**Product**
A palm-sized, radio-controlled toy quadcopter for beginners, flown mostly indoors.

**Who needs it**
We supply a toy chain that reopens its price every year. Its customers crash often, fly in short bursts and buy spare propellers.

**Volume and cost**
- 200,000 a year.
- Cost ex works: USD 6.50 for the craft, without handset and charging lead.
- Bought-in parts should be stock items with at least two sources.

**Size and mass**
- Ready to fly, it fits a tray of 170 x 170 x 40 mm.
- At most 50 g with its battery.

**Flight**
- Ratings on the box: 3.7 V, 8.1 W in hover, 6 minutes of hover per charge.
- Full thrust of at least 1.25 times the weight down to 3.5 V, so that it can still flip.
- Controlled at 25 m by our present 2.4 GHz handset.
- The pilot can tell front from rear in a dim room.

**Crashes**
- In a bump against a flat wall at 0.5 m/s, nothing touches the turning blades.
- If a propeller jams, all motors stop within 0.5 s.
- The battery stays in through a 25 g knock.
- Expect many falls on hard floors.

**Handling**
- The battery comes out by hand, without tools.
- It charges on our present USB lead: one lithium cell, 4.2 V, polarised two-way connector, 1 mm round contacts at 2.4 mm pitch.
- Spare propellers go on by hand, and a buyer can see which one belongs where.

**Standards**
- EN 71-1 and EN 62115.

**Design reasoning**

**Hover power sets the weight**

I start with the 8.1 W, because it ties mass, propeller and battery together. My first allowance is 40 g, but the pieces add up to about 45 g: shells 16.4, motors 14, battery 8.7, and about 6 for the rest. Four 55 mm propellers sweep 0.0095 m². Holding up 0.44 N then takes at least 0.44^1.5 / √(2 × 1.2 × 0.0095) = 1.9 W. I expect about 24 % of the battery's power to arrive there, which gives 8.1 W. Power grows with mass to the power 1.5, so the permitted 50 g would draw 9.5 W. The power rating is therefore tighter than the mass limit.

Propellers of 45 mm would need 9.9 W at the same efficiency. The tray would take 65 mm, but at equal thrust the torque grows with diameter: 0.85 mN·m at full throttle becomes 1.0, and I count on only 0.8 continuously from a 7 x 20 mm motor. A gear would solve that with four more sets of gears and shafts. I stay with 55 mm, directly on the motor shaft.

The cost aim settles the motor type. Brushless motors need six switches each, 24 in all; brushed coreless ones need one each. Hover takes 0.55 mN·m at 15,500 rpm against 2 at stall. Full throttle is slightly above the continuous figure, so it is for bursts.

Hover draws 8.1 / 3.7 = 2.2 A. With 80 % of a 300 mAh cell used, that lasts 6.5 minutes; 250 mAh would last 5.5.

**Two shells instead of a flying circuit board**

A circuit board could be the frame. With motor axes 83 mm apart it would need a panel at least 90 mm square, nearly eight times the 31 x 33.7 mm that the electronics need, and the cell would lie bare. I choose two ABS shells with a level seam at z = 19 mm above the ground. ABS is stiff and takes thread-forming screws. The walls are 1.0 mm above and 1.15 below; half as thick again would add about 8 g and break the 50 g limit.

At this volume, injection moulds pay. I want both shells to come out of a straight pull, without slides. Openings such as the battery's mouth therefore lean 3° where the mould halves shut on each other, and every ledge over the battery has an opening beneath it.

Each motor is pushed up into a 9 mm collar of the upper shell. Four crush ribs, 6.8 mm across their tips, grip the 7.0 mm can. Thrust pulls the can against a ring at the collar's top, so no adhesive carries it. Four slots let air reach the can. The lower shell's feet enclose the hanging ends of the motors and serve as landing legs. Ribs in each foot stand 0.45 mm under the can: enough play for the seam to close, and a stop when someone presses on a propeller.

**Keeping blades off the wall**

A full ring round each propeller would add 134 mm of rim, about 0.9 g over the four, and take hover to 8.3 W. I use a 120° arc on a single strut. Its rim is at blade height, 7.4 mm outside the tips in the middle and 5 mm at its end beads, which also leave no thin points.

The rim stands more than 9 mm above the strut's root, so an inward knock lifts the strut towards the blades. I run the strut low, more than 4 mm under the tips. Guards and propellers are PP, which bends and returns. A guard sits on two pegs and one screw, so a broken one can be replaced.

The propellers press onto the 1.0 mm shaft over three flats, 0.1 mm tight. One raised dot under blade and arm means anticlockwise, two mean clockwise.

**A battery that a finger can release**

The cell lies low in the middle, under the board, and slides in from the rear. Side walls 20.6 mm apart guide its 20 mm width, and three ledges leave 0.4 mm over its edges while its middle is free to swell. A spring tongue in the floor holds it behind a 1 mm barb. I estimate 3 N to release it, 35 times the weight of the 8.7 g pack. A finger through a slot at the front pushes it 15 mm out.

The pack carries its plug in a hard end cap, so nobody pulls on cell leads. The craft's two supply leads are squeezed by a fifth between the shells. Beyond that grip 39 mm hang free, where unplugging needs 30.

**Wires, signals and current**

Each arm hides a motor pair and a lamp pair, pressed into combs that keep them off the screw bosses. They are soldered to the board; plugs would cost more and weigh more. Lamps are blue in front and red behind. The aerial is a quarter-wave wire, 31 mm, under the plastic dome.

The controller holds the motors to 6 A, the cell's protection opens at 7 A, and cell, plug and supply leads bear 9 A. A shunt reads each motor in turn, and more than 2.2 A for 0.3 s cuts the current to all four.

Assembly begins with the upper shell on its back: motors, board on its two pins, two screws, lamps, leads, solder, insulating film. The lower shell follows with eight screws. Then the craft is turned over for guards, propellers and battery. To change a guard, the owner pulls its propeller first. A motor means opening the shells and soldering.

**Against the brief**

- Tray: met, 153 x 153 x 36.3 mm over guards and hubs, in 170 x 170 x 40.
- Mass: met by the sum of the pieces, about 45 g of the 50 allowed.
- 3.7 V: met. 8.1 W and 6 minutes: calculated at 8.1 W and 6.5 minutes, to be tested. The power has no margin: if it reads higher, mass must come off.
- Thrust: estimated at 64 g at 3.5 V, 1.4 times the weight; to be tested.
- Handset at 25 m: to be tested.
- Front and rear: to be tested. The lamps differ in colour, but their windows face down, so they show best from below. If the pilot can't tell them apart from the side and above, the upper shell needs windows too.
- Wall at 0.5 m/s: to be tested. I estimate that the strut stays clear up to 0.6 m/s. A harder knock folds it into the blades, and then the jam stop must act. Between neighbouring guards about 69 mm is open, so a chair leg can reach a blade. I accept the fold, but not the gap, since a child's finger or face fits through it too: before release the rim must close to a full ring, stiff enough to clear the blades all round when a finger presses on it. Its 0.9 g or more must be saved elsewhere to hold 8.1 W, and the bump worked out again.
- Jam stop: not shown. The current is cut after 0.3 s, but there are no brakes, so the free propellers run on. Their run-down has to be worked out and tested; if it takes more than the 0.2 s left, the delay must shrink or the board must brake the motors.
- Battery at 25 g: to be tested, as are falls; a hard fall may exceed the catch. If the pack comes out, the barb must be steeper, as far as a finger can still release it.
- Battery by hand: provided for by slot and free lead; the push is to be tested.
- USB lead: voltage, contacts and pitch match; the fit of the housings is to be tested.
- Spare propellers: met for marking; the dots do not prevent a wrong fit. The press by hand is to be tested.
- Stock parts from two sources: missed. The cell's end cap must be moulded to order. The pack must become a plain pouch on a flying lead, its protection opening between 6 and 9 A; that is cheaper, but two makers must stock it. How the catch holds its soft end unharmed, where the lead finds room in the mouth, and how the owner unplugs it without straining the cell's leads, has to be worked out.
- USD 6.50: not costed; parts, moulding and assembly must be priced before release. Brushed direct drive, the small board, moulds without slides and soldered leads serve it; 14 screws and the special cap work against it.
- EN 71-1 and EN 62115: EN 71-1 is missed as long as the guards are open, because a child's finger or face reaches the turning blades. EN 62115 restricts access to small batteries without a tool. Whether this pack may come out by hand must be settled with the test house; if not, the buyer has to be asked about a locked cover. The rest is to be tested.

The model that follows still has the open guards and the capped pack.

design.py (build123d, millimetres) builds the pieces and their assembly, and ends with product, the parts list, where each made piece names the folder of its shop programs. Its other words: bodies: what moves as one, the first standing still; joins: how the copies of a body hold; joints: a tree, each at 0 in the pose drawn; holds_by: the pair that keeps a setting, or hand, or load; stops: copies that meet at the end of a range; cables: drawn only; order: each copy with the way it comes from, and how far; show: about six seconds of the product at work; limbs: a latch, tab or flap that bends as part of its piece; yearly: how many are made in a year; spec: the ratings, loads, sizes and flows of such a product; drives: what moves each axis; balances: it walks, flies, swims or balances. Part 1 of 2:

FILE: design.py
"""Toy quadcopter. Front is +y; an arm's own coordinates run out along it (x) and across it (y)."""

import copy
import functools
import math

from build123d import *


# Layout
ROTOR_XY = 41.5
ARM = ROTOR_XY * math.sqrt(2)  # centre to motor axis
ARM_ANGLES = (45, 135, 225, 315)  # front right, front left, rear left, rear right
BLADE_ANGLES = (118, 105, 35, 104)
SPINS = [1, -1, 1, -1]  # 1: anticlockwise from above
SEAM = 19
WALL, LOWER_WALL = 1.0, 1.15
RIB = 0.95
DRAFT, SHUT_OFF = 1.0, 3.0  # of walls, and of openings where the mould's halves shut on each other
ROOT_R = 0.6  # inside corners of the lower shell, half its wall

# Arm sections: distance from the centre, half width, crown above the seam, keel below it, fullness of the crown (0 an ellipse, 1 flat-topped)
POD_R, POD_CROWN, POD_KEEL = 7.9, 4.3, 3.3
ARM_ROWS = [
    (8, 22.1, 10.7, 4.6, 0.26),
    (11.5, 18.2, 10.4, 4.6, 0.26),
    (14.8, 14.8, 10.0, 4.6, 0.25),
    (17, 12.9, 9.7, 4.6, 0.24),
    (20, 11.0, 9.1, 4.5, 0.22),
    (24, 9.4, 8.2, 4.4, 0.2),
    (29, 7.9, 7.1, 4.2, 0.21),
    (34, 6.8, 6.2, 4.0, 0.25),
    (39, 6.05, 5.4, 3.8, 0.31),
    (44, 5.7, 4.8, 3.6, 0.4),
    (48, 5.75, 4.5, 3.4, 0.5),
    (51, 6.05, 4.35, POD_KEEL, 0.62),
    (53, 6.5, POD_CROWN, POD_KEEL, 0.75),
    (55, 7.25, POD_CROWN, POD_KEEL, 0.9),
    (57, 7.78, POD_CROWN, POD_KEEL, 0.98),
    (ARM, POD_R, POD_CROWN, POD_KEEL, 1.0),
]
KEEL_FULLNESS = 0.55
POD_TOP, POD_BOTTOM = SEAM + POD_CROWN, SEAM - POD_KEEL

# Dome, groove and ring
DOME_R, DOME_TOP, GROOVE_Z = 15, 35, 27
RING_IN, RING_OUT, RING_TOP = 16.4, 18, 29.1

# Motor, 7 x 20 coreless
MOTOR_D, MOTOR_L, MOTOR_NOSE, SHAFT_D, SHAFT_OUT = 7, 20, 2.5, 1.0, 6.5
MOTOR_TOP = 29.2
MOTOR_BOTTOM = MOTOR_TOP - MOTOR_L
CAN_GRIP, SHAFT_GRIP = 0.2, 0.1  # interference of the crush ribs on the can and on the shaft
END_PLAY = 0.45  # under the can: more than can and shells scatter together (0.4), half of the hub's gap to the collar

# Motor collar
COLLAR_R = 4.5
COLLAR_SHOULDER, COLLAR_RING, COLLAR_TOP, COLLAR_BLEND = 29.9, 30.1, 31.2, 0.9
CLAW_IN, CLAW_OUT, COLLAR_EYE = 2.7, 3.7, 1.7
SLOT_W, SLOT_Z = 1.7, 23.7  # at its foot; it opens to 2.3, since the mould's halves shut in it
SLEEVE_Z, CRUSH_SIDE = 20, 0.6  # lower end of the motor's sleeve, and the side of its triangular crush ribs

# Foot
CUP_R, CUP_Z, TOE_R, TOE_Z, TOE_BALL = 5.3, 9.3, 3.2, 6.4, 2.8
LEDGE_R = 2.6  # inner end of the ribs under the motor

# Screws for plastics and their bosses
SCREW_D, SCREW_L, SCREW_HEAD = 1.4, 4, 2.7
PILOT_D, CLEAR_D, BOSS_D = 1.1, 1.6, 3.0
WELL_D, WELL_FLOOR = 3.1, 1.0
SHELL_SCREWS, PILOT_DEPTHS = (24.5, 49.3), (7, 3.5)  # along each arm; the bosses are cored to the wall
MARK_D, MARK_Z = 2.6, POD_TOP - 0.1  # round mark over the outer boss

# Locating lips and cross ribs
LIP_FROM, LIP_TO, LIP_HIGH, LIP_PLAY = 29, 48, 1.0, 0.35  # play at the seam; the arched wall leaves about 0.25 of it at the lip's top
CROSS_RIB, CROSS_RIB_Z = 43.5, SEAM + 1.6

# Lamps, 3 mm LEDs
LAMP_AT, LAMP_D, LAMP_FLANGE, LAMP_FLANGE_T, LAMP_L, LAMP_LEGS = 34, 3.0, 3.8, 1.0, 5.16, 4
LAMP_SEAT_W, LAMP_PITCH, LAMP_PLAY = 5.2, 2.54, 0.12
LAMP_WINDOW = (LAMP_AT + 5, 3.4, 2.0)  # centre along the arm, length, width

# Combs beside the screw bosses, whose slots pinch the arm's leads: along the arm, across it, depth
COMBS, COMB_SLOT = [(SHELL_SCREWS[0], -3.6, 2.2), (SHELL_SCREWS[1], -2.9, 1.6)], 0.9

# Raised dots under each blade and each arm, which pair a propeller with its motor
DOTS, DOT_D, DOT_HIGH, DOT_PITCH = {1: 1, -1: 2}, 1.3, 0.35, 2.4  # their number, by spin
BLADE_DOT_AT, ARM_DOT_AT = 5, 42.8

# Cradle
CRADLE_HALF, CRADLE_REAR, CRADLE_FRONT, FLOOR = 13.1, -25.5, 20.4, 9  # at the seam; the mouth's face leans 3 degrees from there
FLOOR_REAR, LUG_IN, LUG_Z, LUG_BACK = -20.5, 7.1, 6.3, -19.6
POCKET_W, POCKET_L = 4, 3.6  # in each lug
FLOOR_SLOT_W, FLOOR_SLOT_REAR, RIDGE_W, RIDGE_HIGH = 6.6, -17.7, 7.2, 0.8
PIP_AT, PIP_R, PIP_HIGH = (4.6, -15.8), 0.9, 0.3
WINDOW_IN, WINDOW_OUT, WINDOW_REAR, WINDOW_FRONT = 6.4, 10.6, -13.5, -1.5  # the floor's side windows
WINDOW_RAMP = 0.7
UNDERSIDE = FLOOR - LOWER_WALL
NOTCH_W, NOTCH_TOP = 5.1, 22
RIM_TAB_AT, RIM_TAB_ANGLE, RIM_TAB_HIGH = (11.15, -23.45), -29, 1  # tabs of the upper shell inside the mouth's walls

# Cell 702030; a hard cap over its sealed end holds the protection board and the plug
CELL_T, CELL_W, CELL_L, CELL_SEAL, CELL_CORNER = 7, 20, 30, (16, 2, 3), 1.8
CELL_REAR, CELL_PLAY = -11, 0.3
CAP_BACK, CAP_STEP = 2, 1.3  # the cap reaches so far behind the cell, and is rebated so high for the catch

# Cell bay
BAY_HALF, FUNNEL_END = 11.7, -12  # from the floor's edge the walls close in at 10 degrees, and run on as the cell's guides
ROOF_Z, ROOF_T, ROOF_LEAD, ROOF_FRONT = FLOOR + CELL_T + 0.4, 1.1, 0.5, 15.8  # ledges over the cell's edges and nose; its middle is free to swell
SIDE_LEDGE, LEDGE_INSET = (FUNNEL_END, WINDOW_FRONT - 2.2), 0.6  # rear and front end; each ledge is so much narrower than the opening under it
THUMB_W, THUMB_REAR, THUMB_TOP = 15, 3.5, 13.5  # slot in floor and front wall, through which a finger pushes the cell 15 back
CATCH_W, CATCH_ROOT, CATCH_TIP = 4.6, -4.5, CELL_REAR - 4  # the floor's spring tongue, 4 N/mm at its barb
CATCH_HIGH, CATCH_ANGLE = 1.0, 25  # the barb gives 0.6, and lets go at 3 N, 35 times the cell's weight
PAD_W, PAD_L, PAD_T, PAD_R = 22, 30, 0.25, 2

# Flight board; every hole for a lead or pin lies outside the cell bay
BOARD_Z, BOARD_T, BOARD_HALF, BOARD_CORNER = 18, 0.8, 15.5, 2.5
BOARD_TAB, BOARD_TAB_W = 18.2, 17
BOARD_SCREWS = [(13.5, 6.7), (-13.5, -6.7)]
BOARD_PINS, BOARD_POST_D, BOARD_PIN_D, BOARD_PIN_HOLE = [(16.5, 6.7), (-13.5, 6.7)], 2.2, 1.2, 1.35
QUADRANTS = [(1, 1), (-1, 1), (-1, -1), (1, -1)]  # signs of x and y, in the order of the arms
MOTOR_PADS, LAMP_PADS = [(12.5, 13.9), (12.5, 10.3)], [(14.2, 12.3), (14.2, 10.3)]  # plus and minus, front right
SUPPLY_PADS, AERIAL_PAD = [(13.2, -7.2), (15.9, -7.2)], (6.8, 7.4)  # the aerial lies on a surface pad
LEAD_HOLE, SUPPLY_HOLE = 0.6, 1.0
BOARD_TOP = BOARD_Z + BOARD_T
PIN_TIP = BOARD_Z - 0.3
GATE_POST, GATE_POST_W, GATE_POST_L = (-16.9, 0), 1.5, 2  # left of the board, as low as its pins, and clear of the lower shell

# Cord grip between the two shells, beside a shell screw: it squeezes both supply leads by a fifth
RELIEF_AT, RELIEF_W, RELIEF_GAP = Location((12.9, -18.2), 35), 3.1, 1.25

# Slide switch, right angle
SWITCH_L, SWITCH_W, SWITCH_H, SWITCH_MID = 8.6, 4.4, 4.5, 2.2
SWITCH_LEVER, KNOB_W, KNOB_T, SWITCH_TRAVEL = 4, 2, 1.5, 2
SWITCH_X = 15.9
SWITCH_PINS, SWITCH_LEGS = (-2, 0, 2), (-4.1, 4.1)
SWITCH_PIN_HOLE, SWITCH_LEG_HOLE, SWITCH_PIN_L = 0.9, 1.5, 2

# Leads, over their sleeves
ARM_LEAD, SUPPLY_LEAD, CELL_LEAD, AERIAL_D = 0.5, 1.6, 1.0, 0.6

# Power socket and the cell's plug, which lie across the mouth, their flank at the floor's edge
SOCKET_L, SOCKET_W, SOCKET_H, SOCKET_WALL, PLUG_L, PLUG_IN, PLUG_PITCH = 7.5, 6.4, 4, 0.7, 3.5, 4, 2.4
PLUG_GRIP = 0.02  # interference of the nose in the socket
SOCKET_AT = (-2, FLOOR_REAR + 0.3 + SOCKET_W / 2, 13.5)  # where the leads enter

# Propeller; half a blade in plan is a curve on these control points (radius, half width)
PROP_R, HUB_R, HUB_Z, HUB_TOP, HUB_EYE, BLADE_Z = 27.5, 2.1, 31, 36.3, 0.7, 33.6
ROOT_SLOPE, TIP_SLOPE = math.tan(math.radians(30)), math.tan(math.radians(11))
BLADE_PLAN = [(1, 1.6), (12, 4.7), (PROP_R, 4.3), (PROP_R, 0)]
# Blade section, hollow with a round nose: control points (share of the chord, of the camber, of the thickness), and last the bevelled trailing edge
AEROFOIL = [(0, 0, 0), (0, 0, 0.7), (0.25, 1.5, 0.5), (0.65, 1.3, 0.5), (0.89, 0.45, 0.47), (1, 0, 0.16)]
BLADE_ROOT_T, BLADE_TIP_T, BLADE_CAMBER, BLADE_SECTIONS = 0.9, 0.72, 0.055, 13

# Guard, about the motor axis; strut sections: radius, height of the middle, width, thickness
CLIP_IN, CLIP_OUT, CLIP_Z, CLIP_H, CLIP_HALF = 4.9, 6.6, POD_TOP + 0.3, 1.5, 126
PEG_R, POST_D, POST_TOP, PEG_D, PEG_L = 5.9, 2.1, 25.9, 1.2, 1.8
PEG_PLAY = 0.2  # in each socket: more than the pegs' distance scatters (0.13)
GUARD_SCREW_R, GUARD_SCREW_D, GUARD_SCREW_HEAD = 6.6, 1.2, 2.3
GUARD_PILOT, EYE_D, EYE_WELL, EYE_TOP, EYE_FLOOR = 0.95, 3.9, 2.5, 25.8, 1.2
RIM_R, RIM_CENTRE, RIM_Z, RIM_HALF, BEAD_D = 32, 3.5, 33.8, 60, 2.7
RIM_W, RIM_H, RIM_END_H = 1.2, 2.3, 1.5
STRUT_ROWS = [(7, 24.5, 3.6, 2.1), (11, 24.3, 3.6, 2.3), (15, 24.4, 3.2, 2.3), (19, 24.9, 2.9, 2.1), (23, 25.9, 2.9, 1.9), (27, 27.4, 3.4, 1.7), (31, 29.9, 4.8, 1.6), (35.2, RIM_Z, 7.0, 1.4)]

UP, DOWN = (Align.CENTER, Align.CENTER, Align.MIN), (Align.CENTER, Align.CENTER, Align.MAX)
LEAN, SHUT = math.tan(math.radians(DRAFT)), math.tan(math.radians(SHUT_OFF))


def four(arm):
    """A separate copy at each arm's angle."""
    return [Rot(0, 0, angle) * copy.deepcopy(arm) for angle in ARM_ANGLES]


def arch(half, high, full):
    """Control points of half an arm section, from the seam to the crown."""
    ellipse, flat = [(1, 0), (0.985, 0.41), (0.78, 0.78), (0.41, 1), (0, 1)], [(1, 0), (0.985, 0.7), (0.97, 1), (0.8, 1), (0, 1)]
    return [(half * (a + (c - a) * full), SEAM + high * (b + (d - b) * full)) for (a, b), (c, d) in zip(ellipse, flat)]


def arm_rows(side, wall):
    """Sections of the upper (side 1) or lower (side -1) shell, a wall inside its skin."""
    rows = []
    for k, (along, half, crown, keel, full) in enumerate(ARM_ROWS):
        before, after = ARM_ROWS[max(k - 1, 0)], ARM_ROWS[min(k + 1, len(ARM_ROWS) - 1)]
        flare = (after[1] - before[1]) / (after[0] - before[0])
        high, full = (crown - wall, full) if side > 0 else (keel - LOWER_WALL * wall / WALL, KEEL_FULLNESS)
        rows.append((along, half - wall * math.hypot(1, flare), side * high, full))
    return rows


@functools.cache
def arm_body(side, wall=0.0):
    """One arm with its round end, mitred to meet its neighbours at the waists."""
    rows = arm_rows(side, wall)
    with BuildPart() as arm:
        for along, *shape in rows:
            with BuildSketch(Plane.YZ.offset(along)):
                with BuildLine():
                    points = arch(*shape)
                    Bezier(*points)
                    Bezier(*[(-y, z) for y, z in reversed(points)])
                    Line((-points[0][0], SEAM), points[0])
                make_face()
        loft()
        with BuildSketch(Plane.YZ.offset(ARM)):
            with BuildLine():
                Bezier(*points)
                Polyline(points[-1], (0, SEAM), points[0])
            make_face()
        revolve(axis=Axis((ARM, 0, 0), (0, 0, -1)), revolution_arc=180)
        for way in (1, -1):
            split(bisect_by=Plane((0, 0, 0), z_dir=(1, way, 0)))
    return arm.part


def turned(*outline):
    """A body turned about z from (radius, z) corners; a pair of points is an arc through the first to the second."""
    with BuildPart(mode=Mode.PRIVATE) as body:
        with BuildSketch(Plane.XZ):
            with BuildLine():
                here = outline[0]
                for step in (*outline[1:], outline[0]):
                    if isinstance(step[0], tuple):
                        ThreePointArc(here, *step)
                        here = step[1]
                    else:
                        Line(here, step)
                        here = step
            make_face()
        revolve(axis=Axis.Z)
    return body.part


def cap(radius, base, apex):
    """The arc of a spherical cap for turned(), from its rim to the axis."""
    rise = apex - base
    ball = (radius**2 + rise**2) / (2 * rise)
    half = math.atan2(abs(rise), radius)
    return ((abs(ball) * math.sin(half), apex - ball * (1 - math.cos(half))), (0, apex))


def drafted(length, width, z0, z1, lean=LEAN):
    """A block that is length x width at z0 and tapers toward z1."""
    less = 2 * lean * abs(z1 - z0)
    with BuildPart(mode=Mode.PRIVATE) as block:
        for z, off in ((z0, 0), (z1, less)):
            with BuildSketch(Plane.XY.offset(z)):
                Rectangle(length - off, width - off)
        loft(ruled=True)
    return block.part


def rib(length, width, tip, root, lean=LEAN):
    """A rib that is length x width at its tip and thickens toward its root."""
    more = 2 * lean * abs(root - tip)
    return drafted(length + more, width + more, root, tip, lean)


def boss(d, tip, root):
    return turned((0, tip), (d / 2, tip), (d / 2 + LEAN * abs(root - tip), root), (0, root))


def pilot(d, mouth, depth, taper=0.7 * LEAN):
    """A blind hole with a lead-in, upward from its mouth if depth is positive."""
    lead = math.copysign(0.2, depth)
    return turned((0, mouth), (d / 2 + 0.2, mouth), (d / 2, mouth + lead), (d / 2 - taper * abs(depth), mouth + depth), (0, mouth + depth))


def dome_arc(wall):
    """Foot, middle and apex of the dome's sphere, a wall inside its skin."""
    rise = DOME_TOP - GROOVE_Z
    radius = (DOME_R**2 + rise**2) / (2 * rise)
    centre, radius = DOME_TOP - radius, radius - wall
    foot = math.acos((GROOVE_Z - wall - centre) / radius)
    return [(radius * math.sin(a), centre + radius * math.cos(a)) for a in (foot, foot / 2, 0)]


def peg_places():
    return [(PEG_R * math.cos(math.radians(a)), PEG_R * math.sin(math.radians(a))) for a in (CLIP_HALF, -CLIP_HALF)]


@functools.cache
def upper_skin():
    """The upper shell as a solid body, with all that is formed from outside."""
    with BuildPart() as slot:  # it bares the can, and above the ring it parts the claws
        for start, inner in ((SLOT_Z, MOTOR_D / 2 - 0.05), (COLLAR_RING, CLAW_IN - 0.5)):
            for z in (start, COLLAR_TOP + 1):
                with BuildSketch(Plane.XY.offset(z)):
                    more = SHUT * (z - SLOT_Z)
                    Polygon(*[(r, way * (r * SLOT_W / 2 / COLLAR_R + more)) for r, way in ((inner - more, -1), (6, -1), (6, 1), (inner - more, 1))], align=None)
            loft(ruled=True)
    with BuildPart() as collar:
        add(turned((0, POD_TOP - 0.6), (COLLAR_R + COLLAR_BLEND + 0.3, POD_TOP - 0.6), (COLLAR_R + COLLAR_BLEND, POD_TOP - 0.05),
                   ((COLLAR_R + 0.3 * COLLAR_BLEND, POD_TOP + 0.25 * COLLAR_BLEND), (COLLAR_R, POD_TOP + COLLAR_BLEND)), (COLLAR_R - 0.11, COLLAR_SHOULDER - 0.3),
                   (COLLAR_R - 0.35, COLLAR_SHOULDER), (CLAW_OUT + 0.1, COLLAR_SHOULDER + 0.1), (CLAW_OUT, COLLAR_TOP - 0.25), (CLAW_OUT - 0.25, COLLAR_TOP), (CLAW_IN + 0.05, COLLAR_TOP), (CLAW_IN, COLLAR_RING),
                   (COLLAR_EYE, COLLAR_RING), (COLLAR_EYE, MOTOR_TOP), (0, MOTOR_TOP)))
        with PolarLocations(0, 4, 45):
            add(slot.part, mode=Mode.SUBTRACT)
        for place, d in ((GUARD_SCREW_R, 0), EYE_D - 0.3), *[(peg, POST_D + 0.2) for peg in peg_places()]:  # the blend gives way to the guard's eye and posts
            with Locations(place):
                add(boss(d, POD_TOP, POD_TOP + 0.5), mode=Mode.SUBTRACT)
    with BuildPart() as arm:
        add(arm_body(1))
        Cylinder(RING_OUT - 0.6, DOME_TOP, align=UP, mode=Mode.SUBTRACT)
        with Locations((ARM, 0)):
            add(collar.part)
        with Locations((ARM + GUARD_SCREW_R, 0)):  # the pod's nose, which seats the guard's eye
            add(boss(EYE_D, POD_TOP, SEAM))
            add(pilot(GUARD_PILOT, POD_TOP, -POD_CROWN), mode=Mode.SUBTRACT)
        with Locations(*[(ARM + x, y) for x, y in peg_places()]):  # sockets for the guard's pegs
            add(boss(POST_D, POD_TOP, POD_TOP - 0.8))
            add(pilot(PEG_D + PEG_PLAY, POD_TOP, -PEG_L - 0.3), mode=Mode.SUBTRACT)
        with Locations((SHELL_SCREWS[1], 0)):
            add(boss(MARK_D, MARK_Z, POD_TOP + 1), mode=Mode.SUBTRACT)
            add(turned((0, MARK_Z), (MARK_D / 2 - 0.3, MARK_Z), cap(MARK_D / 2 - 0.3, MARK_Z, MARK_Z + 0.45)))
    foot, middle, apex = dome_arc(0)
    with BuildPart() as skin:
        add(turned((0, SEAM), (RING_OUT + 0.6, SEAM), (RING_OUT, RING_TOP - 0.5), ((RING_OUT - 0.16, RING_TOP - 0.14), (RING_OUT - 0.5, RING_TOP)), (RING_IN + 0.4, RING_TOP),
                   (RING_IN + 0.15, RING_TOP - 0.25), (RING_IN, GROOVE_Z), foot, (middle, apex)))
        add(four(arm.part))
    return skin.part


@functools.cache
def upper_room():
    """The hollow of the upper shell, with its sleeves, bosses and ribs left standing."""
    bore, ceiling = MOTOR_D / 2, GROOVE_Z - WALL
    with BuildPart() as crush:  # a sharp rib with a lead-in: its tip gives, so the collar is barely strained
        for z, tip in ((SLEEVE_Z + 0.5, bore + 0.25), (SLEEVE_Z + 2, bore - CAN_GRIP / 2), (MOTOR_TOP + 0.3, bore - CAN_GRIP / 2)):
            with BuildSketch(Plane.XY.offset(z)):
                back = tip + CRUSH_SIDE * math.cos(math.radians(30))
                Polygon((tip, 0), (back, -CRUSH_SIDE / 2), (back, CRUSH_SIDE / 2), align=None)
        loft(ruled=True)
    with BuildPart() as arm:
        add(arm_body(1, WALL))
        Cylinder(RING_IN + WALL - 0.1, DOME_TOP, align=UP, mode=Mode.SUBTRACT)
        with BuildPart(mode=Mode.SUBTRACT):
            with Locations((ARM, 0)):
                add(boss(2 * (COLLAR_R + 0.2), SLEEVE_Z, POD_TOP))
            with Locations((ARM + (COLLAR_R + POD_R) / 2 - 0.2, 0)):  # takes the guard's screw
                add(rib(POD_R - COLLAR_R + 0.8, BOSS_D, SEAM, POD_TOP))
            with Locations(*[Location((ARM + x, y), math.degrees(math.atan2(y, x))) for x, y in peg_places()]):
                add(rib(4, 2.6, SLEEVE_Z + 0.4, POD_TOP))
            for along, depth in zip(SHELL_SCREWS, PILOT_DEPTHS):
                with Locations((along, 0)):
                    add(boss(BOSS_D, SEAM, RING_TOP))
                    add(pilot(PILOT_D, SEAM, depth), mode=Mode.SUBTRACT)
            with Locations((CROSS_RIB, 0)):
                add(rib(RIB, 2 * POD_R, CROSS_RIB_Z, RING_TOP))
            add(lamp_seat(1))
        with Locations((ARM, 0)):  # seat of the 7 mm motor can
            add(turned((0, SLEEVE_Z - 0.5), (bore + 0.45, SLEEVE_Z - 0.5), (bore + 0.45, SLEEVE_Z), (bore + 0.2, SLEEVE_Z + 0.4), (bore + 0.09, SLOT_Z), (bore, MOTOR_TOP), (0, MOTOR_TOP)))
            with PolarLocations(0, 4):  # one on each finger of the collar
                add(crush.part, mode=Mode.SUBTRACT)
    foot, middle, apex = dome_arc(WALL)
    with BuildPart() as room:
        add(turned((0, SEAM), (RING_IN + WALL + 0.15, SEAM), (RING_IN + WALL, ceiling), foot, (middle, apex)))
        add(four(arm.part))
        add(lead_holders(), mode=Mode.SUBTRACT)
    return room.part


def lead_holders():
    """The combs that keep each arm's leads off the screw bosses while the shells close, and the cord grip's fork."""
    with BuildPart(mode=Mode.PRIVATE) as holders:
        for along, across, depth in COMBS:
            reach = COMB_SLOT / 2 + 2 * RIB - across
            with Locations(Rot(0, 0, ARM_ANGLES[0]) * Pos(along, -(reach + BOSS_D / 3) / 2)):
                add(rib(RIB, reach - BOSS_D / 3, SEAM, RING_TOP))
            with Locations(Rot(0, 0, ARM_ANGLES[0]) * Pos(along, across)):
                add(fork_slot(COMB_SLOT, depth), mode=Mode.SUBTRACT)
        mirror(about=Plane.YZ)
        mirror(about=Plane.XZ)
        with Locations(RELIEF_AT):
            add(rib(RIB, RELIEF_W + 2 * RIB, SEAM, RING_TOP))
            add(fork_slot(RELIEF_W, RELIEF_GAP), mode=Mode.SUBTRACT)
    return holders.part


def fork_slot(width, depth):
    """A slot along x through a rib of the upper shell, with a lead-in."""
    half = width / 2
    with BuildPart(mode=Mode.PRIVATE) as slot:
        with BuildSketch(Plane.YZ):
            Polygon((half + 0.3, SEAM), (half, SEAM + 0.4), (half, SEAM + depth), (-half, SEAM + depth), (-half, SEAM + 0.4), (-half - 0.3, SEAM), align=None)
        extrude(amount=RIB, both=True)
    return slot.part


def lamp_seat(side):
    """Two ribs of one shell that hold a lamp by its flange."""
    with BuildPart(mode=Mode.PRIVATE) as seat:
        with Locations((LAMP_AT - RIB / 2 - LAMP_PLAY, 0), (LAMP_AT + LAMP_FLANGE_T + RIB / 2 + LAMP_PLAY, 0)):
            add(rib(RIB, LAMP_SEAT_W, SEAM, SEAM + side * 6.5))
        with BuildSketch(Plane.YZ.offset(LAMP_AT + LAMP_FLANGE_T / 2)):
            with Locations((0, SEAM)):
                Circle(LAMP_D / 2 + LAMP_PLAY)
        extrude(amount=3, mode=Mode.SUBTRACT)
        with Locations((LAMP_AT - 1, 0, SEAM)):
            Box(3, LAMP_D + 0.5, 0.5 + 2 * LAMP_PLAY, mode=Mode.SUBTRACT)
    return seat.part


def upper_notches():
    """Openings in the rim: over the cradle's mouth, and for the switch knob."""
    with BuildPart(mode=Mode.PRIVATE) as notches:
        with Locations((0, -RING_OUT - 3)):
            add(drafted(NOTCH_W, 5, SEAM, NOTCH_TOP))
        with Locations((RING_OUT + 3, 0)):
            add(drafted(5, NOTCH_W, SEAM, NOTCH_TOP + 0.2))
    return notches.part


def board_bosses():
    """Two screw bosses and two posts that the board lies against; the posts end in pins that locate it."""
    foot, middle, apex = dome_arc(WALL / 2)
    pin = BOARD_PIN_D / 2
    with BuildPart(mode=Mode.PRIVATE) as bosses:
        with Locations(*BOARD_SCREWS):
            add(boss(BOSS_D, BOARD_TOP, RING_TOP))
        with Locations(*BOARD_PINS):
            add(boss(BOARD_POST_D, BOARD_TOP, RING_TOP))
            add(turned((0, PIN_TIP), (pin - 0.25, PIN_TIP), (pin, BOARD_Z + 0.1), (pin, BOARD_TOP), (0, BOARD_TOP)))
        with Locations((Vector(BOARD_SCREWS[0]) + Vector(BOARD_PINS[0])) / 2):  # web between a boss and its neighbour
            add(rib(RIB + 0.3, 1.6, SEAM + 0.3, RING_TOP))
        with Locations(*BOARD_SCREWS):
            add(pilot(PILOT_D, BOARD_TOP, PILOT_DEPTHS[0]), mode=Mode.SUBTRACT)
        with Locations(GATE_POST):
            add(rib(GATE_POST_L, GATE_POST_W, PIN_TIP, RING_TOP))
        add(turned((0, FLOOR), (RING_OUT + 3, FLOOR), (RING_OUT + 3, foot[1]), foot, (middle, apex)), mode=Mode.INTERSECT)  # their roots end in the wall
    return bosses.part


def rim_tabs():
    """Two tabs under the rim that enter the cradle's mouth and centre the shells there."""
    with BuildPart(mode=Mode.PRIVATE) as tabs:
        with Locations(Location(RIM_TAB_AT, RIM_TAB_ANGLE)):
            add(drafted(RIB + 0.1, RIB - 0.05, SEAM, SEAM - RIM_TAB_HIGH))
        mirror(about=Plane.YZ)
    return tabs.part


def make_upper_shell():
    with BuildPart() as shell:
        add(upper_skin())
        add(upper_room(), mode=Mode.SUBTRACT)
        add(upper_notches(), mode=Mode.SUBTRACT)
        add(board_bosses())
        add(rim_tabs())
    return shell.part


def cradle_body(mouth, bay, rear, front, low):
    """The cradle from the seam down to low, by its half widths and ends at the seam: wide at the mouth, and funnelled to the bay."""
    with BuildPart(mode=Mode.PRIVATE) as cradle:
        for z in (SEAM, low):
            less = LEAN * (SEAM - z)
            right = [(mouth - less, rear + less), (mouth - less, FLOOR_REAR), (bay - less, FUNNEL_END), (bay - less, front - less)]
            with BuildSketch(Plane.XY.offset(z)):
                Polygon(*right, *mirrored(right[::-1], (-1, 1)), align=None)
        loft(ruled=True)
    return cradle.part


@functools.cache
def lower_skin():
    """The lower shell as a solid body, with all that is formed from outside."""
    with BuildPart() as arm:
        add(arm_body(-1))
        with Locations((ARM, 0)):
            add(turned((0, SEAM - 1), (CUP_R + 0.05, SEAM - 1), (CUP_R - 0.2, CUP_Z), ((CUP_R - 0.55, CUP_Z - 1.5), (TOE_R + 0.6, TOE_Z)), (TOE_R, TOE_Z), (TOE_R - 0.15, TOE_BALL), cap(TOE_R - 0.15, TOE_BALL, 0)))
        with Locations((ARM + GUARD_SCREW_R, 0)):  # the pod's nose
            add(turned((0, SEAM), (EYE_D / 2 + 0.05, SEAM), (EYE_D / 2, SEAM - 0.6), cap(EYE_D / 2, SEAM - 0.6, SEAM - 2.2)))
        with Locations(*[(along, 0) for along in SHELL_SCREWS]):  # wells for the screw heads
            add(boss(WELL_D, SEAM - WELL_FLOOR, FLOOR), mode=Mode.SUBTRACT)
            Cylinder(CLEAR_D / 2, SEAM, align=UP, mode=Mode.SUBTRACT)
    with BuildPart() as skin:
        add(four(arm.part))
        add(cradle_body(CRADLE_HALF, BAY_HALF, CRADLE_REAR - 2, CRADLE_FRONT, LUG_Z))
        fillet(skin.edges(Select.NEW), ROOT_R)  # where the cradle hangs from the body
        with Locations((0, CRADLE_REAR - 2)):  # the mouth's face
            add(rib(2 * (CRADLE_HALF + ROOT_R), 4, SEAM, LUG_Z, SHUT), mode=Mode.SUBTRACT)
        with Locations((0, LUG_BACK + CRADLE_FRONT + 2)):  # the floor lies higher than the lugs
            add(drafted(4 * CRADLE_HALF, 2 * (CRADLE_FRONT + 2), LUG_Z, UNDERSIDE), mode=Mode.SUBTRACT)
        with Locations((0, FLOOR_REAR - 6)):  # gap between the lugs
            add(drafted(2 * LUG_IN, 12, LUG_Z, SEAM, SHUT), mode=Mode.SUBTRACT)
        with Locations((0, LUG_BACK)):
            add(drafted(2 * LUG_IN, 8, LUG_Z, UNDERSIDE, SHUT), mode=Mode.SUBTRACT)
        with Locations((0, FLOOR_REAR + 0.9)):  # ridge under the floor's edge
            add(drafted(RIDGE_W, 1.2, UNDERSIDE, UNDERSIDE - RIDGE_HIGH))
        with Locations(*[Rot(0, 0, angle) * Pos(ARM_DOT_AT + k * DOT_PITCH, 0) for angle, spin in zip(ARM_ANGLES, SPINS) for k in range(DOTS[spin])]):
            add(boss(DOT_D, POD_BOTTOM - 0.3 - DOT_HIGH, POD_BOTTOM))
        add(lower_windows(), mode=Mode.SUBTRACT)
    return skin.part


def lower_windows():
    """The floor's side windows and its slot, which runs on in two slits beside the spring tongue."""
    top, thumb_front = ROOF_Z + ROOF_LEAD, CRADLE_FRONT - 0.7
    with BuildPart(mode=Mode.PRIVATE) as windows:
        with BuildSketch(Plane.XY.offset(UNDERSIDE)):
            with Locations((0, CATCH_ROOT)):
                Rectangle(FLOOR_SLOT_W, CATCH_ROOT - FLOOR_SLOT_REAR, align=(Align.CENTER, Align.MAX))
                Rectangle(CATCH_W, CATCH_ROOT - CATCH_TIP, align=(Align.CENTER, Align.MAX), mode=Mode.SUBTRACT)
        extrude(amount=LOWER_WALL, dir=(0, 0, 1))
        for z in (UNDERSIDE, top):  # their outer side lies in the bay's wall, and runs out of it by a ramp
            shut = SHUT * (z - UNDERSIDE)
            inner, outer, rear, front = WINDOW_IN + shut, WINDOW_OUT - LEAN * (z - UNDERSIDE), WINDOW_REAR + shut, WINDOW_FRONT - shut
            with BuildSketch(Plane.XY.offset(z)):
                Polygon((inner, rear), (outer + WINDOW_RAMP / 2, rear), (outer, FUNNEL_END), (outer, front - WINDOW_RAMP - shut), (outer - (WINDOW_RAMP + shut) / 2, front), (inner, front), align=None)
        loft(ruled=True)
        mirror(about=Plane.YZ)
        with Locations((0, (THUMB_REAR + thumb_front) / 2)):
            add(drafted(THUMB_W, thumb_front - THUMB_REAR, UNDERSIDE, top, SHUT))
        with Locations((0, CRADLE_FRONT - 1)):
            add(drafted(THUMB_W, 4, UNDERSIDE, THUMB_TOP, SHUT))
        add(roof_ledges(), mode=Mode.SUBTRACT)
        with PolarLocations(LAMP_WINDOW[0], len(ARM_ANGLES), ARM_ANGLES[0]):
            add(drafted(*LAMP_WINDOW[1:], POD_BOTTOM - 1, POD_BOTTOM + 1))
    return windows.part


def roof_ledges():
    """Three ledges, each over an opening of the floor and ramped toward the mouth, that hold the cell down and off the board."""
    with BuildPart(mode=Mode.PRIVATE) as ledges:
        for (rear, front), start, end in ((SIDE_LEDGE, WINDOW_IN + LEDGE_INSET, BAY_HALF - 0.2), ((ROOF_FRONT, CRADLE_FRONT - 0.2), 0, THUMB_W / 2 - LEDGE_INSET)):
            with BuildSketch(Plane.YZ.offset(start)):
                Polygon((rear, ROOF_Z + ROOF_LEAD), (rear + 4 * ROOF_LEAD, ROOF_Z), (front, ROOF_Z), (front, ROOF_Z + ROOF_T), (rear, ROOF_Z + ROOF_T), align=None)
            extrude(amount=end - start, dir=(1, 0, 0))
        mirror(about=Plane.YZ)
    return ledges.part


@functools.cache
def lower_room():
    """The hollow of the lower shell and its cradle, with bosses, ribs, ledges and the catch left standing."""
    cup = CUP_R - WALL
    with BuildPart() as foot:
        add(turned((0, SEAM - 1), (cup + 1.6, SEAM - 1), (cup, SEAM - 2.6), (cup - 0.15, CUP_Z), (cup - 0.4, CUP_Z - 1.1), (TOE_R + 0.1, TOE_Z + WALL), (TOE_R - WALL, TOE_Z + WALL - 0.3),
                   (TOE_R - WALL - 0.15, TOE_BALL), cap(TOE_R - WALL - 0.15, TOE_BALL, WALL)))
        with PolarLocations(LEDGE_R + 1.5, 3, -90, 270):  # ledges under the motor's rim; the side where its leads rise has none
            add(rib(3, RIB, MOTOR_BOTTOM - END_PLAY, TOE_Z), mode=Mode.SUBTRACT)
    with BuildPart() as arm:
        add(arm_body(-1, WALL))
        with Locations(*[(along, 0) for along in SHELL_SCREWS]):
            add(boss(WELL_D + 2 * RIB, SEAM, FLOOR), mode=Mode.SUBTRACT)
        fillet([edge for edge in arm.edges(Select.NEW) if edge.bounding_box().max.Z < SEAM - WELL_FLOOR], ROOT_R)  # the bosses' roots
        with Locations((ARM, 0)):
            add(foot.part)
        add(lamp_seat(-1), mode=Mode.SUBTRACT)
    crest, wall_root = CELL_REAR - CATCH_HIGH / math.tan(math.radians(CATCH_ANGLE)), ROOF_Z - 2.5
    with BuildPart() as room:
        add(cradle_body(CRADLE_HALF - LOWER_WALL, CELL_W / 2 + CELL_PLAY + LEAN * (SEAM - FLOOR), CRADLE_REAR - 4, CRADLE_FRONT - LOWER_WALL, FLOOR))
        fillet(room.edges().group_by(Axis.Z)[0], ROOT_R)  # between the floor and the walls
        add(four(arm.part))
        add(drafted(2 * BAY_HALF, 3, SEAM, SEAM - ARM_ROWS[0][3] + LOWER_WALL + 0.2))  # between the arms' roots
        with Locations(*[(way * (CRADLE_HALF - LOWER_WALL - POCKET_W / 2), FLOOR_REAR - POCKET_L / 2) for way in (1, -1)]):  # the lugs are sunk, flush with the walls
            add(drafted(POCKET_W, POCKET_L, SEAM, LUG_Z + WALL))
        add(roof_ledges(), mode=Mode.SUBTRACT)
        with Locations(*[(way * (BAY_HALF - 0.2 - 0.7), sum(SIDE_LEDGE) / 2, wall_root) for way in (1, -1)]):  # the walls rise to the ledges
            Box(1.4, SIDE_LEDGE[1] - SIDE_LEDGE[0], ROOF_Z + ROOF_T - wall_root, align=UP, mode=Mode.SUBTRACT)
        with Locations((0, CRADLE_FRONT - 0.2 - 0.7, wall_root)):
            Box(THUMB_W - 2 * LEDGE_INSET, 1.4, ROOF_Z + ROOF_T - wall_root, align=UP, mode=Mode.SUBTRACT)
        with Locations(RELIEF_AT):  # the cord grip's anvil
            add(rib(RIB, RELIEF_W + RIB, SEAM, FLOOR), mode=Mode.SUBTRACT)
        with Locations(PIP_AT, *mirrored([PIP_AT], (-1, 1))):  # pips beside the slot
            add(turned((0, FLOOR), (PIP_R, FLOOR), cap(PIP_R, FLOOR, FLOOR + PIP_HIGH)), mode=Mode.SUBTRACT)
        with BuildSketch(Plane.YZ):  # barb behind the cell, ramped both ways
            Polygon((CELL_REAR, FLOOR), (crest, FLOOR + CATCH_HIGH), (crest - 0.2, FLOOR + CATCH_HIGH), (CATCH_TIP, FLOOR), align=None)
        extrude(amount=CATCH_W / 2, both=True, mode=Mode.SUBTRACT)
    return room.part


@functools.cache
def lips():
    """Lips along the lower shell's arms that locate the upper shell."""
    edge = [(along, half) for along, half, *_ in arm_rows(1, WALL) if LIP_FROM <= along <= LIP_TO]
    with BuildPart() as pair:
        for out, z0, z1 in ((0.25, SEAM - 5, SEAM), (-LIP_PLAY, SEAM, SEAM + LIP_HIGH)):
            with BuildSketch(Plane.XY.offset(z0)):
                with BuildLine():
                    outer = Spline(*[(x, y + out) for x, y in edge])
                    inner = Spline(*[(x, y - LIP_PLAY - RIB) for x, y in edge])
                    Line(outer @ 0, inner @ 0)
                    Line(outer @ 1, inner @ 1)
                make_face()
            extrude(amount=z1 - z0, dir=(0, 0, 1))
            if z0 < SEAM:  # its root ends in the wall
                add(arm_body(-1, WALL / 2), mode=Mode.INTERSECT)
        mirror(about=Plane.XZ)
    with BuildPart() as all_lips:
        add(four(pair.part))
    return all_lips.part


def make_lower_shell():
    with BuildPart() as shell:
        add(lower_skin())
        add(lower_room(), mode=Mode.SUBTRACT)
        add(lips())
    return shell.part


def make_guard():
    """About the motor axis, the strut along +x. Strut and rim are springs: the strut stays under the blades in a bump of 0.6 m/s; in a harder crash they fold, and the controller stops the motors."""
    with BuildPart() as guard:
        with BuildSketch(Plane(Rot(0, 0, -CLIP_HALF) * Rot(90, 0, 0))):
            with Locations(((CLIP_IN + CLIP_OUT) / 2, CLIP_Z + CLIP_H / 2)):
                RectangleRounded(CLIP_OUT - CLIP_IN, CLIP_H, 0.5)
        revolve(axis=Axis.Z, revolution_arc=2 * CLIP_HALF)
        with Locations(*peg_places()):  # posts, with pegs that enter the shell
            add(turned((0, POD_TOP - PEG_L), (PEG_D / 2 - 0.2, POD_TOP - PEG_L), (PEG_D / 2, POD_TOP - PEG_L + 0.3), (PEG_D / 2, POD_TOP), (POST_D / 2, POD_TOP), (POST_D / 2, POST_TOP - 0.7),
                       cap(POST_D / 2, POST_TOP - 0.7, POST_TOP)))
        for along, z, width, thick in STRUT_ROWS:
            with BuildSketch(Plane.YZ.offset(along)):
                with Locations((0, z)):
                    Ellipse(thick / 2, width / 2, rotation=90)
        loft()
        with Locations((RIM_CENTRE, 0)):
            Cylinder(RIM_R, 2 * RIM_Z + 10, mode=Mode.INTERSECT)
        for angle in range(-RIM_HALF, RIM_HALF + 1, 10):  # the rim slims toward its beads
            with BuildSketch(Plane(Pos(RIM_CENTRE, 0) * Rot(0, 0, angle) * Rot(90, 0, 0))):
                with Locations((RIM_R, RIM_Z)):
                    Ellipse((RIM_H + (RIM_END_H - RIM_H) * (angle / RIM_HALF) ** 2) / 2, RIM_W / 2, rotation=90)
        loft()
        with Locations((RIM_CENTRE, 0, RIM_Z)):
            with PolarLocations(RIM_R, 2, -RIM_HALF, 4 * RIM_HALF):
                Sphere(BEAD_D / 2)
        with Locations((GUARD_SCREW_R, 0)):  # eye for the screw, chamfered to clear the collar's root
            add(turned((0, POD_TOP), (EYE_D / 2 - 0.3, POD_TOP), (EYE_D / 2, POD_TOP + 0.35), (EYE_D / 2, EYE_TOP), (0, EYE_TOP)))
            with Locations((0, 0, EYE_TOP)):
                CounterBoreHole(GUARD_SCREW_D / 2 + 0.1, EYE_WELL / 2, EYE_TOP - POD_TOP - EYE_FLOOR)
    return guard.part


def blade_slope(radius):
    return ROOT_SLOPE + (TIP_SLOPE - ROOT_SLOPE) * radius / PROP_R


def blade_rows():
    """Radius and half width of each blade section."""
    shares = [0.97 * k / (BLADE_SECTIONS - 1) for k in range(BLADE_SECTIONS)]
    return [[sum(math.comb(3, n) * u**n * (1 - u) ** (3 - n) * point[i] for n, point in enumerate(BLADE_PLAN)) for i in (0, 1)] for u in shares]


def blade_line(radius, half, side):
    """Control points of a section's back (side 1), mean line (0) or face (-1), from nose to trailing edge."""
    thick = BLADE_ROOT_T + (BLADE_TIP_T - BLADE_ROOT_T) * radius / PROP_R
    return [(half * (1 - 2 * share), BLADE_Z + blade_slope(radius) * half * (1 - 2 * share) + 2 * half * BLADE_CAMBER * camber + side * thick * off) for share, camber, off in AEROFOIL]


def propeller(dots):
    """Turns anticlockwise seen from above: the leading edge is the high one."""
    with BuildPart() as blade:
        for radius, half in blade_rows():
            with BuildSketch(Plane.YZ.offset(radius)):
                with BuildLine():
                    (*back, back_edge), (*face, face_edge) = blade_line(radius, half, 1), blade_line(radius, half, -1)
                    Bezier(*back)
                    Bezier(*face)
                    Polyline(back[-1], back_edge, face_edge, face[-1])
                make_face()
        loft()
        with Locations(*[(BLADE_DOT_AT + k * DOT_PITCH, 0) for k in range(dots)]):
            add(boss(DOT_D, BLADE_Z - 0.25 - DOT_HIGH, BLADE_Z + 0.3))
    with BuildPart() as prop:
        add(turned((0, HUB_Z), (HUB_R - 0.1, HUB_Z), (HUB_R, BLADE_Z - 1.4), (HUB_R, BLADE_Z + 1.5), (HUB_R - 0.05, HUB_TOP - 0.3), (HUB_R - 0.35, HUB_TOP), (0, HUB_TOP)))
        with PolarLocations(0, 2):
            add(blade.part)
        with BuildSketch(Plane.XY.offset(HUB_Z)):  # bore for the 1 mm motor shaft; three flats are its crush ribs
            Circle(SHAFT_D / 2 + 0.02)
            RegularPolygon((SHAFT_D - SHAFT_GRIP) / 2, 3, major_radius=False, mode=Mode.INTERSECT)
        extrude(amount=MOTOR_TOP + SHAFT_OUT - HUB_Z, dir=(0, 0, 1), mode=Mode.SUBTRACT)
        add(turned((0, HUB_Z), (SHAFT_D / 2 + 0.2, HUB_Z), (HUB_EYE / 2, HUB_Z + 0.4), (HUB_EYE / 2, HUB_TOP), (0, HUB_TOP)), mode=Mode.SUBTRACT)  # lead-in, and the eye whose shoulder stops the shaft
    return prop.part


def make_propeller_ccw():
    with BuildPart() as prop:
        add(propeller(DOTS[1]))
    return prop.part


def make_propeller_cw():
    with BuildPart() as prop:
        add(propeller(DOTS[-1]))
        mirror(about=Plane.XZ, mode=Mode.REPLACE)
    return prop.part


def board_outline():
    a, b, tab = BOARD_HALF, BOARD_HALF - BOARD_CORNER, BOARD_TAB_W / 2
    right = [(b, -a), (a, -b), (a, -tab - 2), (BOARD_TAB, -tab + 0.7), (BOARD_TAB, tab - 0.7), (a, tab + 2), (a, b), (b, a)]
    return right + [(-b, a), (-a, b), (-a, -b), (-b, -a)]


def mirrored(points, quadrant):
    return [(quadrant[0] * x, quadrant[1] * y, *rest) for x, y, *rest in points]


def make_flight_board():
    leads = [pad for quadrant in QUADRANTS for pad in mirrored(MOTOR_PADS + LAMP_PADS, quadrant)]
    with BuildPart() as board:
        with BuildSketch():
            Polygon(*board_outline(), align=None)
            for d, places in ((CLEAR_D, BOARD_SCREWS), (BOARD_PIN_HOLE, BOARD_PINS), (LEAD_HOLE, leads), (SUPPLY_HOLE, SUPPLY_PADS),
                              (SWITCH_PIN_HOLE, [(SWITCH_X, y) for y in SWITCH_PINS]), (SWITCH_LEG_HOLE, [(SWITCH_X, y) for y in SWITCH_LEGS])):
                with Locations(*places):
                    Circle(d / 2, mode=Mode.SUBTRACT)
        extrude(amount=BOARD_T)
    return board.part


def make_cell_pad():
    """Self-adhesive insulating film on the board's underside; the bay's ledges keep the cell 1.3 below it."""
    with BuildPart() as pad:
        with BuildSketch():
            RectangleRounded(PAD_W, PAD_L, PAD_R)
        extrude(amount=PAD_T)
    return pad.part


def make_motor_can():
    with BuildPart() as can:
        Cylinder(MOTOR_D / 2, MOTOR_L, align=DOWN)
        fillet(can.edges().group_by(Axis.Z)[-1], 0.4)
        Cylinder(MOTOR_NOSE / 2, 0.5, align=UP)  # nose of the front bearing
        with Locations((0, 0, -MOTOR_L)):  # the brush cap lies inside the rim
            Cylinder(MOTOR_D / 2 - 0.5, 0.4, align=UP, mode=Mode.SUBTRACT)
        with Locations((0, 0, 0.5)):
            Hole(SHAFT_D / 2 + 0.03, MOTOR_L - 1.5)
    return can.part


def make_motor_shaft():
    with BuildPart() as shaft:
        with Locations((0, 0, SHAFT_OUT)):
            Cylinder(SHAFT_D / 2, SHAFT_OUT + MOTOR_L - 3, align=DOWN)
        chamfer(shaft.edges().group_by(Axis.Z)[-1], 0.1)
    return shaft.part

def make_switch_body():
    """Seated on z = 0, the knob toward +x."""
    with BuildPart() as body:
        with Locations((0, 0, SWITCH_MID)):
            Box(SWITCH_H, SWITCH_L - 0.4, SWITCH_W - 0.4)
            with Locations((0.4, 0)):  # steel frame
                Box(SWITCH_H - 0.8, SWITCH_L, SWITCH_W)
            with Locations((SWITCH_H / 2, 0)):
                Box(2, KNOB_W + SWITCH_TRAVEL, KNOB_T + 0.1, mode=Mode.SUBTRACT)
        with Locations(*[(0, y, -SWITCH_PIN_L) for y in SWITCH_PINS]):
            Box(0.4, 0.6, SWITCH_PIN_L + 1, align=UP)
        with Locations(*[(0, y, -SWITCH_PIN_L) for y in SWITCH_LEGS]):
            Box(1.1, 0.3, SWITCH_PIN_L + 1, align=UP)
    return body.part


def make_switch_knob():
    with BuildPart() as knob:
        with Locations((SWITCH_H / 2 - 0.95, 0, SWITCH_MID)):
            Box(SWITCH_LEVER + 0.95, KNOB_W, KNOB_T, align=(Align.MIN, Align.CENTER, Align.CENTER))
        with Locations(*[(SWITCH_H / 2 + SWITCH_LEVER, way * KNOB_W / 5, SWITCH_MID) for way in (1, -1)]):  # serrations
            Box(0.3, 0.3, KNOB_T, rotation=(0, 0, 45), mode=Mode.SUBTRACT)
    return knob.part


def make_lamp():
    with BuildPart() as lamp:
        Cylinder(LAMP_FLANGE / 2, LAMP_FLANGE_T, align=UP)
        Cylinder(LAMP_D / 2, LAMP_L, align=UP)
        fillet(lamp.edges().group_by(Axis.Z)[-1], LAMP_D / 2 - 0.05)
        with GridLocations(LAMP_PITCH, 0, 2, 1):
            Box(0.5, 0.5, LAMP_LEGS, align=DOWN)
    return lamp.part


def make_cell():
    """Its sealed end is at y = 0."""
    with BuildPart() as cell:
        with BuildSketch(Plane.XZ.offset(-CELL_SEAL[1])):
            with Locations((0, CELL_T / 2)):
                RectangleRounded(CELL_W, CELL_T, CELL_CORNER)
        extrude(amount=CELL_SEAL[1] - CELL_L)
        fillet(cell.faces().sort_by(Axis.Y)[-1].edges(), 1.6)
        with Locations((0, CELL_SEAL[1] / 2, CELL_T / 2)):
            Box(*CELL_SEAL)
    return cell.part


def plug_nose(grip=0):
    """Along +x from the origin; two chamfers key it."""
    with BuildPart(mode=Mode.PRIVATE) as nose:
        Box(PLUG_IN, SOCKET_W - 2 * SOCKET_WALL + grip, SOCKET_H - 2 * SOCKET_WALL, align=(Align.MIN, Align.CENTER, Align.CENTER))
        chamfer(nose.edges().filter_by(Axis.X).group_by(Axis.Z)[-1], 0.8)
    return nose.part


def make_power_socket():
    """Its leads enter at x = 0."""
    with BuildPart() as socket:
        Box(SOCKET_L, SOCKET_W, SOCKET_H, align=(Align.MIN, Align.CENTER, Align.CENTER))
        fillet(socket.edges().filter_by(Axis.X), 0.4)
        with Locations((SOCKET_L - PLUG_IN, 0)):
            add(plug_nose(), mode=Mode.SUBTRACT)
    return socket.part


def make_power_plug():
    """The cell's end cap with its plug, about the cell's origin: a finger pushes here, and the catch bears here."""
    x, y, z = Vector(SOCKET_AT) - Vector(-SOCKET_L, CELL_REAR, FLOOR)
    with BuildPart() as plug:
        with BuildSketch(Plane.XZ.offset(CAP_BACK)):
            with Locations((0, CELL_T / 2)):
                RectangleRounded(CELL_W, CELL_T, CELL_CORNER)
        extrude(amount=-CAP_BACK - CELL_SEAL[1])
        with Locations((0, -CAP_BACK / 2)):
            Box(CELL_W, CAP_BACK, CAP_STEP, align=UP, mode=Mode.SUBTRACT)
        with Locations((0, CELL_SEAL[1] / 2, CELL_T / 2)):
            Box(*CELL_SEAL, mode=Mode.SUBTRACT)
        with Locations((x, y - SOCKET_W / 2, z)):
            Box(PLUG_L, SOCKET_W / 2 - y - CAP_BACK, SOCKET_H, align=(Align.MIN, Align.MIN, Align.CENTER))
        with Locations((x - PLUG_IN, y, z)):
            add(plug_nose(PLUG_GRIP))
    return plug.part


def screw(d, head):
    """Cross-recessed pan head screw for plastics."""
    high = 0.83 * d
    with BuildPart() as body:
        add(turned((0, -SCREW_L), (0.1 * d, -SCREW_L), (d / 2, 0.8 * d - SCREW_L), (d / 2, 0), (head / 2, 0), (head / 2, 0.55 * high), (0.34 * head, high), (0, high)))
        with Locations((0, 0, high)):
            with PolarLocations(0, 2, 0, 180):
                Box(0.55 * head, 0.14 * head, 0.6 * high, align=DOWN, mode=Mode.SUBTRACT)
    return body.part


def make_shell_screw():
    return screw(SCREW_D, SCREW_HEAD)


def make_guard_screw():
    return screw(GUARD_SCREW_D, GUARD_SCREW_HEAD)


def on_arm(along, across, z):
    """A point of the front right arm."""
    return ((along - across) / math.sqrt(2), (along + across) / math.sqrt(2), z)


def lead(d, colour, points):
    """A lead through these points, smooth from one to the next."""
    ways = [(Vector(b) - Vector(a)).normalized() for a, b in zip(points, points[1:])]
    ways = [ways[0], *((a + b).normalized() for a, b in zip(ways, ways[1:])), ways[-1]]
    return {"d": d, "finish": f"{colour} pvc", "through": [["frame", [round(v, 2) for v in point], [round(v, 3) for v in way]] for point, way in zip(points, ways)]}


def onto_land(pad, across, z):
    """The end of a lead: through the inner comb, down under the board's corner, and flat along it to its land."""
    (x, y), along, under = pad, SHELL_SCREWS[0], BOARD_Z - ARM_LEAD / 2 - 0.05
    comb = [on_arm(along + step, across, z) for step in (0.8, -0.8)]
    edge, sag = y + (comb[1][1] - 1.5 - y) * 0.3, 0.2 + 0.35 * (LAMP_PADS[0][0] - x)  # a motor's lead passes under the lamp's
    return [*comb, (BOARD_HALF + 1.9, (comb[1][1] + edge) / 2 - 0.5, SEAM - 2.2 * sag), (BOARD_HALF + 0.2, edge, under - sag), (x, y, under)]


def motor_lead(pole):
    """From the brush cap, round its rim, taut up the can to the outer comb, and in along the arm; pole 0 is plus."""
    side, beside, z = 0.5 - pole, ARM - MOTOR_D / 2 - 0.3, SEAM + 1.2
    inner, outer = (across + side * ARM_LEAD for _, across, _ in COMBS)
    way = [(ARM + 0.3, 2 * side, MOTOR_BOTTOM + 0.4), (ARM + 0.3, 2 * side, MOTOR_BOTTOM), (ARM - 0.3, 1.8 * side, MOTOR_BOTTOM - 1.2), (ARM - 1.8, 1.3 * side, MOTOR_BOTTOM - 1.6),
           (beside + 0.6, 0.7 * side, MOTOR_BOTTOM - 1.1), (beside, 0.6 * side, MOTOR_BOTTOM + 0.1), (beside, 0.6 * side, MOTOR_BOTTOM + 2.5), (beside, 0.6 * side, POD_BOTTOM), (beside - 0.7, 0.6 * side - 0.9, SEAM - 1.1), (beside - 2.6, outer + 0.4, z - 0.6),
           (SHELL_SCREWS[1] + 0.8, outer, z), (SHELL_SCREWS[1] - 0.8, outer, z), (CROSS_RIB, outer, z), (LAMP_AT + 3, inner, z), (LAMP_AT - 2, inner, z)]
    return [on_arm(*point) for point in way] + onto_land(MOTOR_PADS[pole], inner, z)


def lamp_lead(pole):
    side, end, z = 0.5 - pole, LAMP_AT - LAMP_LEGS, SEAM + 1.8
    leg, lane = LAMP_PITCH * side, COMBS[0][1] + side * ARM_LEAD
    way = [(end + 0.4, leg, SEAM), (end, leg, SEAM), (end - 1.7, (2 * leg + lane) / 3, SEAM + 1.2), (end - 3.1, lane + 0.6, z)]
    return [on_arm(*point) for point in way] + onto_land(LAMP_PADS[pole], lane, z)


def supply_lead(pole):
    """Up from its hole in the board, through the cord grip, across the mouth and half a turn down to the socket.
    39 of it hang free: with the cell pushed back, the socket needs 30 to be drawn off its plug outside the mouth."""
    (x, y), (end, middle, low), side = SUPPLY_PADS[pole], SOCKET_AT, pole - 0.5
    lane, z, bend, high = side * SUPPLY_LEAD, SEAM + RELIEF_GAP / 2, 3 * SUPPLY_LEAD, BOARD_TOP + 4 - 3.6 * side
    loop = middle - 0.6 + lane
    grip = [tuple((RELIEF_AT * Pos(along, lane + aside, z + rise)).position) for along, aside, rise in ((3.5 - 0.8 * side, 2, 1.4 - 1.6 * side), (0.9, 0, 0), (-0.9, 0, 0), (-3.8 + 0.6 * side, 1.3, 0.1))]
    turn = [(end - 4 - bend * math.sin(a), loop, low + bend * (1 + math.cos(a))) for a in (k * math.pi / 4 for k in range(4))]
    return [(x, y, BOARD_TOP), (x, y - 0.5, high - 1.6), (x - 1.5 * side, y - 3.3, high), *grip, (end + 6, loop - 0.1, z + 0.6), (end + 1, loop, z + 2.6), *turn,
            (end - 4, middle + side * PLUG_PITCH - 0.2, low), (end, middle + side * PLUG_PITCH, low)]


def cell_lead(pole):
    """Inside the cell's cap: from a tab of the pouch, over the protection board, to a contact of the plug."""
    (end, middle, z), side = SOCKET_AT, pole - 0.5
    x, y = end + SOCKET_L + PLUG_L / 2 - 1.6 * side, middle + side * PLUG_PITCH
    return [(x - 1.5, CELL_REAR + 0.5, z), (x - 0.5, CELL_REAR - 1, z), (x, y + 1.2, z), (x - 1.2, y, z), (end + SOCKET_L - PLUG_IN, y, z)]


def aerial():
    """A quarter wave at 2.4 GHz, 31 long, under the dome."""
    x, y = AERIAL_PAD
    return [(x, y, BOARD_TOP), (x, y, BOARD_TOP + 6), (x - 1.2, y + 0.6, BOARD_TOP + 9.5), (-1, 7, BOARD_TOP + 11), (-6, 4, BOARD_TOP + 11.5), (-7, -1, BOARD_TOP + 11.5), (-5, -5, BOARD_TOP + 11.5)]


if __name__ == "__main__":
    guard, ccw, cw, can, shaft = make_guard(), make_propeller_ccw(), make_propeller_cw(), make_motor_can(), make_motor_shaft()
    lamp, shell_screw, guard_screw = make_lamp(), make_shell_screw(), make_guard_screw()
    along_arms = [Rot(0, 0, angle) for angle in ARM_ANGLES]
    pods = [arm * Pos(ARM, 0) for arm in along_arms]
    hubs = [pod * Rot(0, 0, blade - angle) for pod, blade, angle in zip(pods, BLADE_ANGLES, ARM_ANGLES)]
    lamps = [arm * Pos(LAMP_AT, 0, SEAM) * Rot(0, 90, 0) * Rot(0, 0, 90) for arm in along_arms]
    assembly = Compound(children=[
        Location() * make_upper_shell(),  # Upper shell-1
        Location() * make_lower_shell(),  # Lower shell-1
        *[pod * guard for pod in pods],  # Guard
        *[hub * ccw for hub in hubs[0::2]],  # Propeller CCW
        *[hub * cw for hub in hubs[1::2]],  # Propeller CW
        *[pod * Pos(0, 0, MOTOR_TOP) * can for pod in pods],  # Motor can
        *[pod * Pos(0, 0, MOTOR_TOP) * shaft for pod in pods],  # Motor shaft
        Pos(0, 0, BOARD_Z) * make_flight_board(),  # Flight board-1
        Pos(SWITCH_X, 0, BOARD_TOP) * make_switch_body(),  # Switch body-1
        Pos(SWITCH_X, SWITCH_TRAVEL / 2, BOARD_TOP) * make_switch_knob(),  # Switch knob-1
        *[place * lamp for place in lamps[:2]],  # Front lamp
        *[place * lamp for place in lamps[2:]],  # Rear lamp
        Pos(0, 0, BOARD_Z - PAD_T) * make_cell_pad(),  # Cell pad-1
        Pos(0, CELL_REAR, FLOOR) * make_cell(),  # Cell-1
        Pos(*SOCKET_AT) * make_power_socket(),  # Power socket-1
        Pos(0, CELL_REAR, FLOOR) * make_power_plug(),  # Power plug-1
        *[Pos(x, y, BOARD_Z) * Rot(180, 0, 0) * shell_screw for x, y in BOARD_SCREWS],  # Board screw
        *[arm * Pos(along, 0, SEAM - WELL_FLOOR) * Rot(180, 0, 0) * shell_screw for along in SHELL_SCREWS for arm in along_arms],  # Shell screw
        *[pod * Pos(GUARD_SCREW_R, 0, POD_TOP + EYE_FLOOR) * guard_screw for pod in pods],  # Guard screw
    ])


def copies(name, count):
    return [f"{name}-{k + 1}" for k in range(count)]


ROTORS = ["front right rotor", "front left rotor", "rear left rotor", "rear right rotor"]
PROPELLERS = ["Propeller CCW-1", "Propeller CW-1", "Propeller CCW-2", "Propeller CW-2"]
CANS, SHAFTS = copies("Motor can", 4), copies("Motor shaft", 4)
MOTOR = "coreless motor 7 x 20, shaft 1 x 6.5, 3.7 V, 48000 rpm unloaded, 1.2 ohm, for a 55 mm propeller"
SWITCH = "miniature side-operated slide switch SK-12D07, SPDT, 0.3 A, serrated knob, short pins"
CELL = "lithium polymer pouch cell 702030, 3.7 V, 300 mAh, 30 C, with protection board (opens at 7 A) and polarised 9 A plug in its end cap"
CONNECTOR = "battery connector for one-cell models, polarised, 2 round 1 mm contacts, 9 A, with 22 AWG leads"
BELOW, ABOVE = [0, 0, -1], [0, 0, 1]

product = {
    "name": "Toy quadcopter",
    "yearly": 200000,
    "pieces": {
        "Upper shell": {"folder": "upper_shell", "material": "ABS", "finish": "black plastic"},
        "Lower shell": {"folder": "lower_shell", "material": "ABS", "finish": "white plastic"},
        "Guard": {"folder": "guard", "material": "PP", "finish": "white plastic"},
        "Propeller CCW": {"folder": "propeller_ccw", "material": "PP", "finish": "white plastic"},
        "Propeller CW": {"folder": "propeller_cw", "material": "PP", "finish": "white plastic"},
        "Flight board": {"folder": "flight_board", "material": "FR4", "finish": "green plastic"},
        "Cell pad": {"folder": "cell_pad", "material": "PET", "finish": "black plastic"},
        "Motor can": {"bought": MOTOR, "material": "steel, nickel plated", "finish": "nickel", "grams": 3.31},
        "Motor shaft": {"bought": MOTOR, "material": "stainless steel", "finish": "steel", "grams": 0.18},
        "Switch body": {"bought": SWITCH, "material": "zinc steel", "finish": "zinc steel", "grams": 0.37},
        "Switch knob": {"bought": SWITCH, "material": "pom", "finish": "black plastic", "grams": 0.04},
        "Front lamp": {"bought": "LED 3", "finish": "blue plastic", "grams": 0.1},
        "Rear lamp": {"bought": "LED 3", "finish": "red plastic", "grams": 0.1},
        "Cell": {"bought": CELL, "material": "foil pouch, lithium polymer", "finish": "silver foil", "grams": 8.0},
        "Power plug": {"bought": CELL, "material": "nylon", "finish": "white plastic", "grams": 0.7},
        "Power socket": {"bought": CONNECTOR, "material": "nylon", "finish": "white plastic", "grams": 0.2},
        "Board screw": {"bought": "TAPPING 1.4x4"},
        "Shell screw": {"bought": "TAPPING 1.4x4"},
        "Guard screw": {"bought": "TAPPING 1.2x4", "finish": "blackened steel"},
    },
    "bodies": {
        "frame": ["Upper shell-1"],
        **{rotor: [shaft, propeller] for rotor, shaft, propeller in zip(ROTORS, SHAFTS, PROPELLERS)},
        "knob": ["Switch knob-1"],
    },
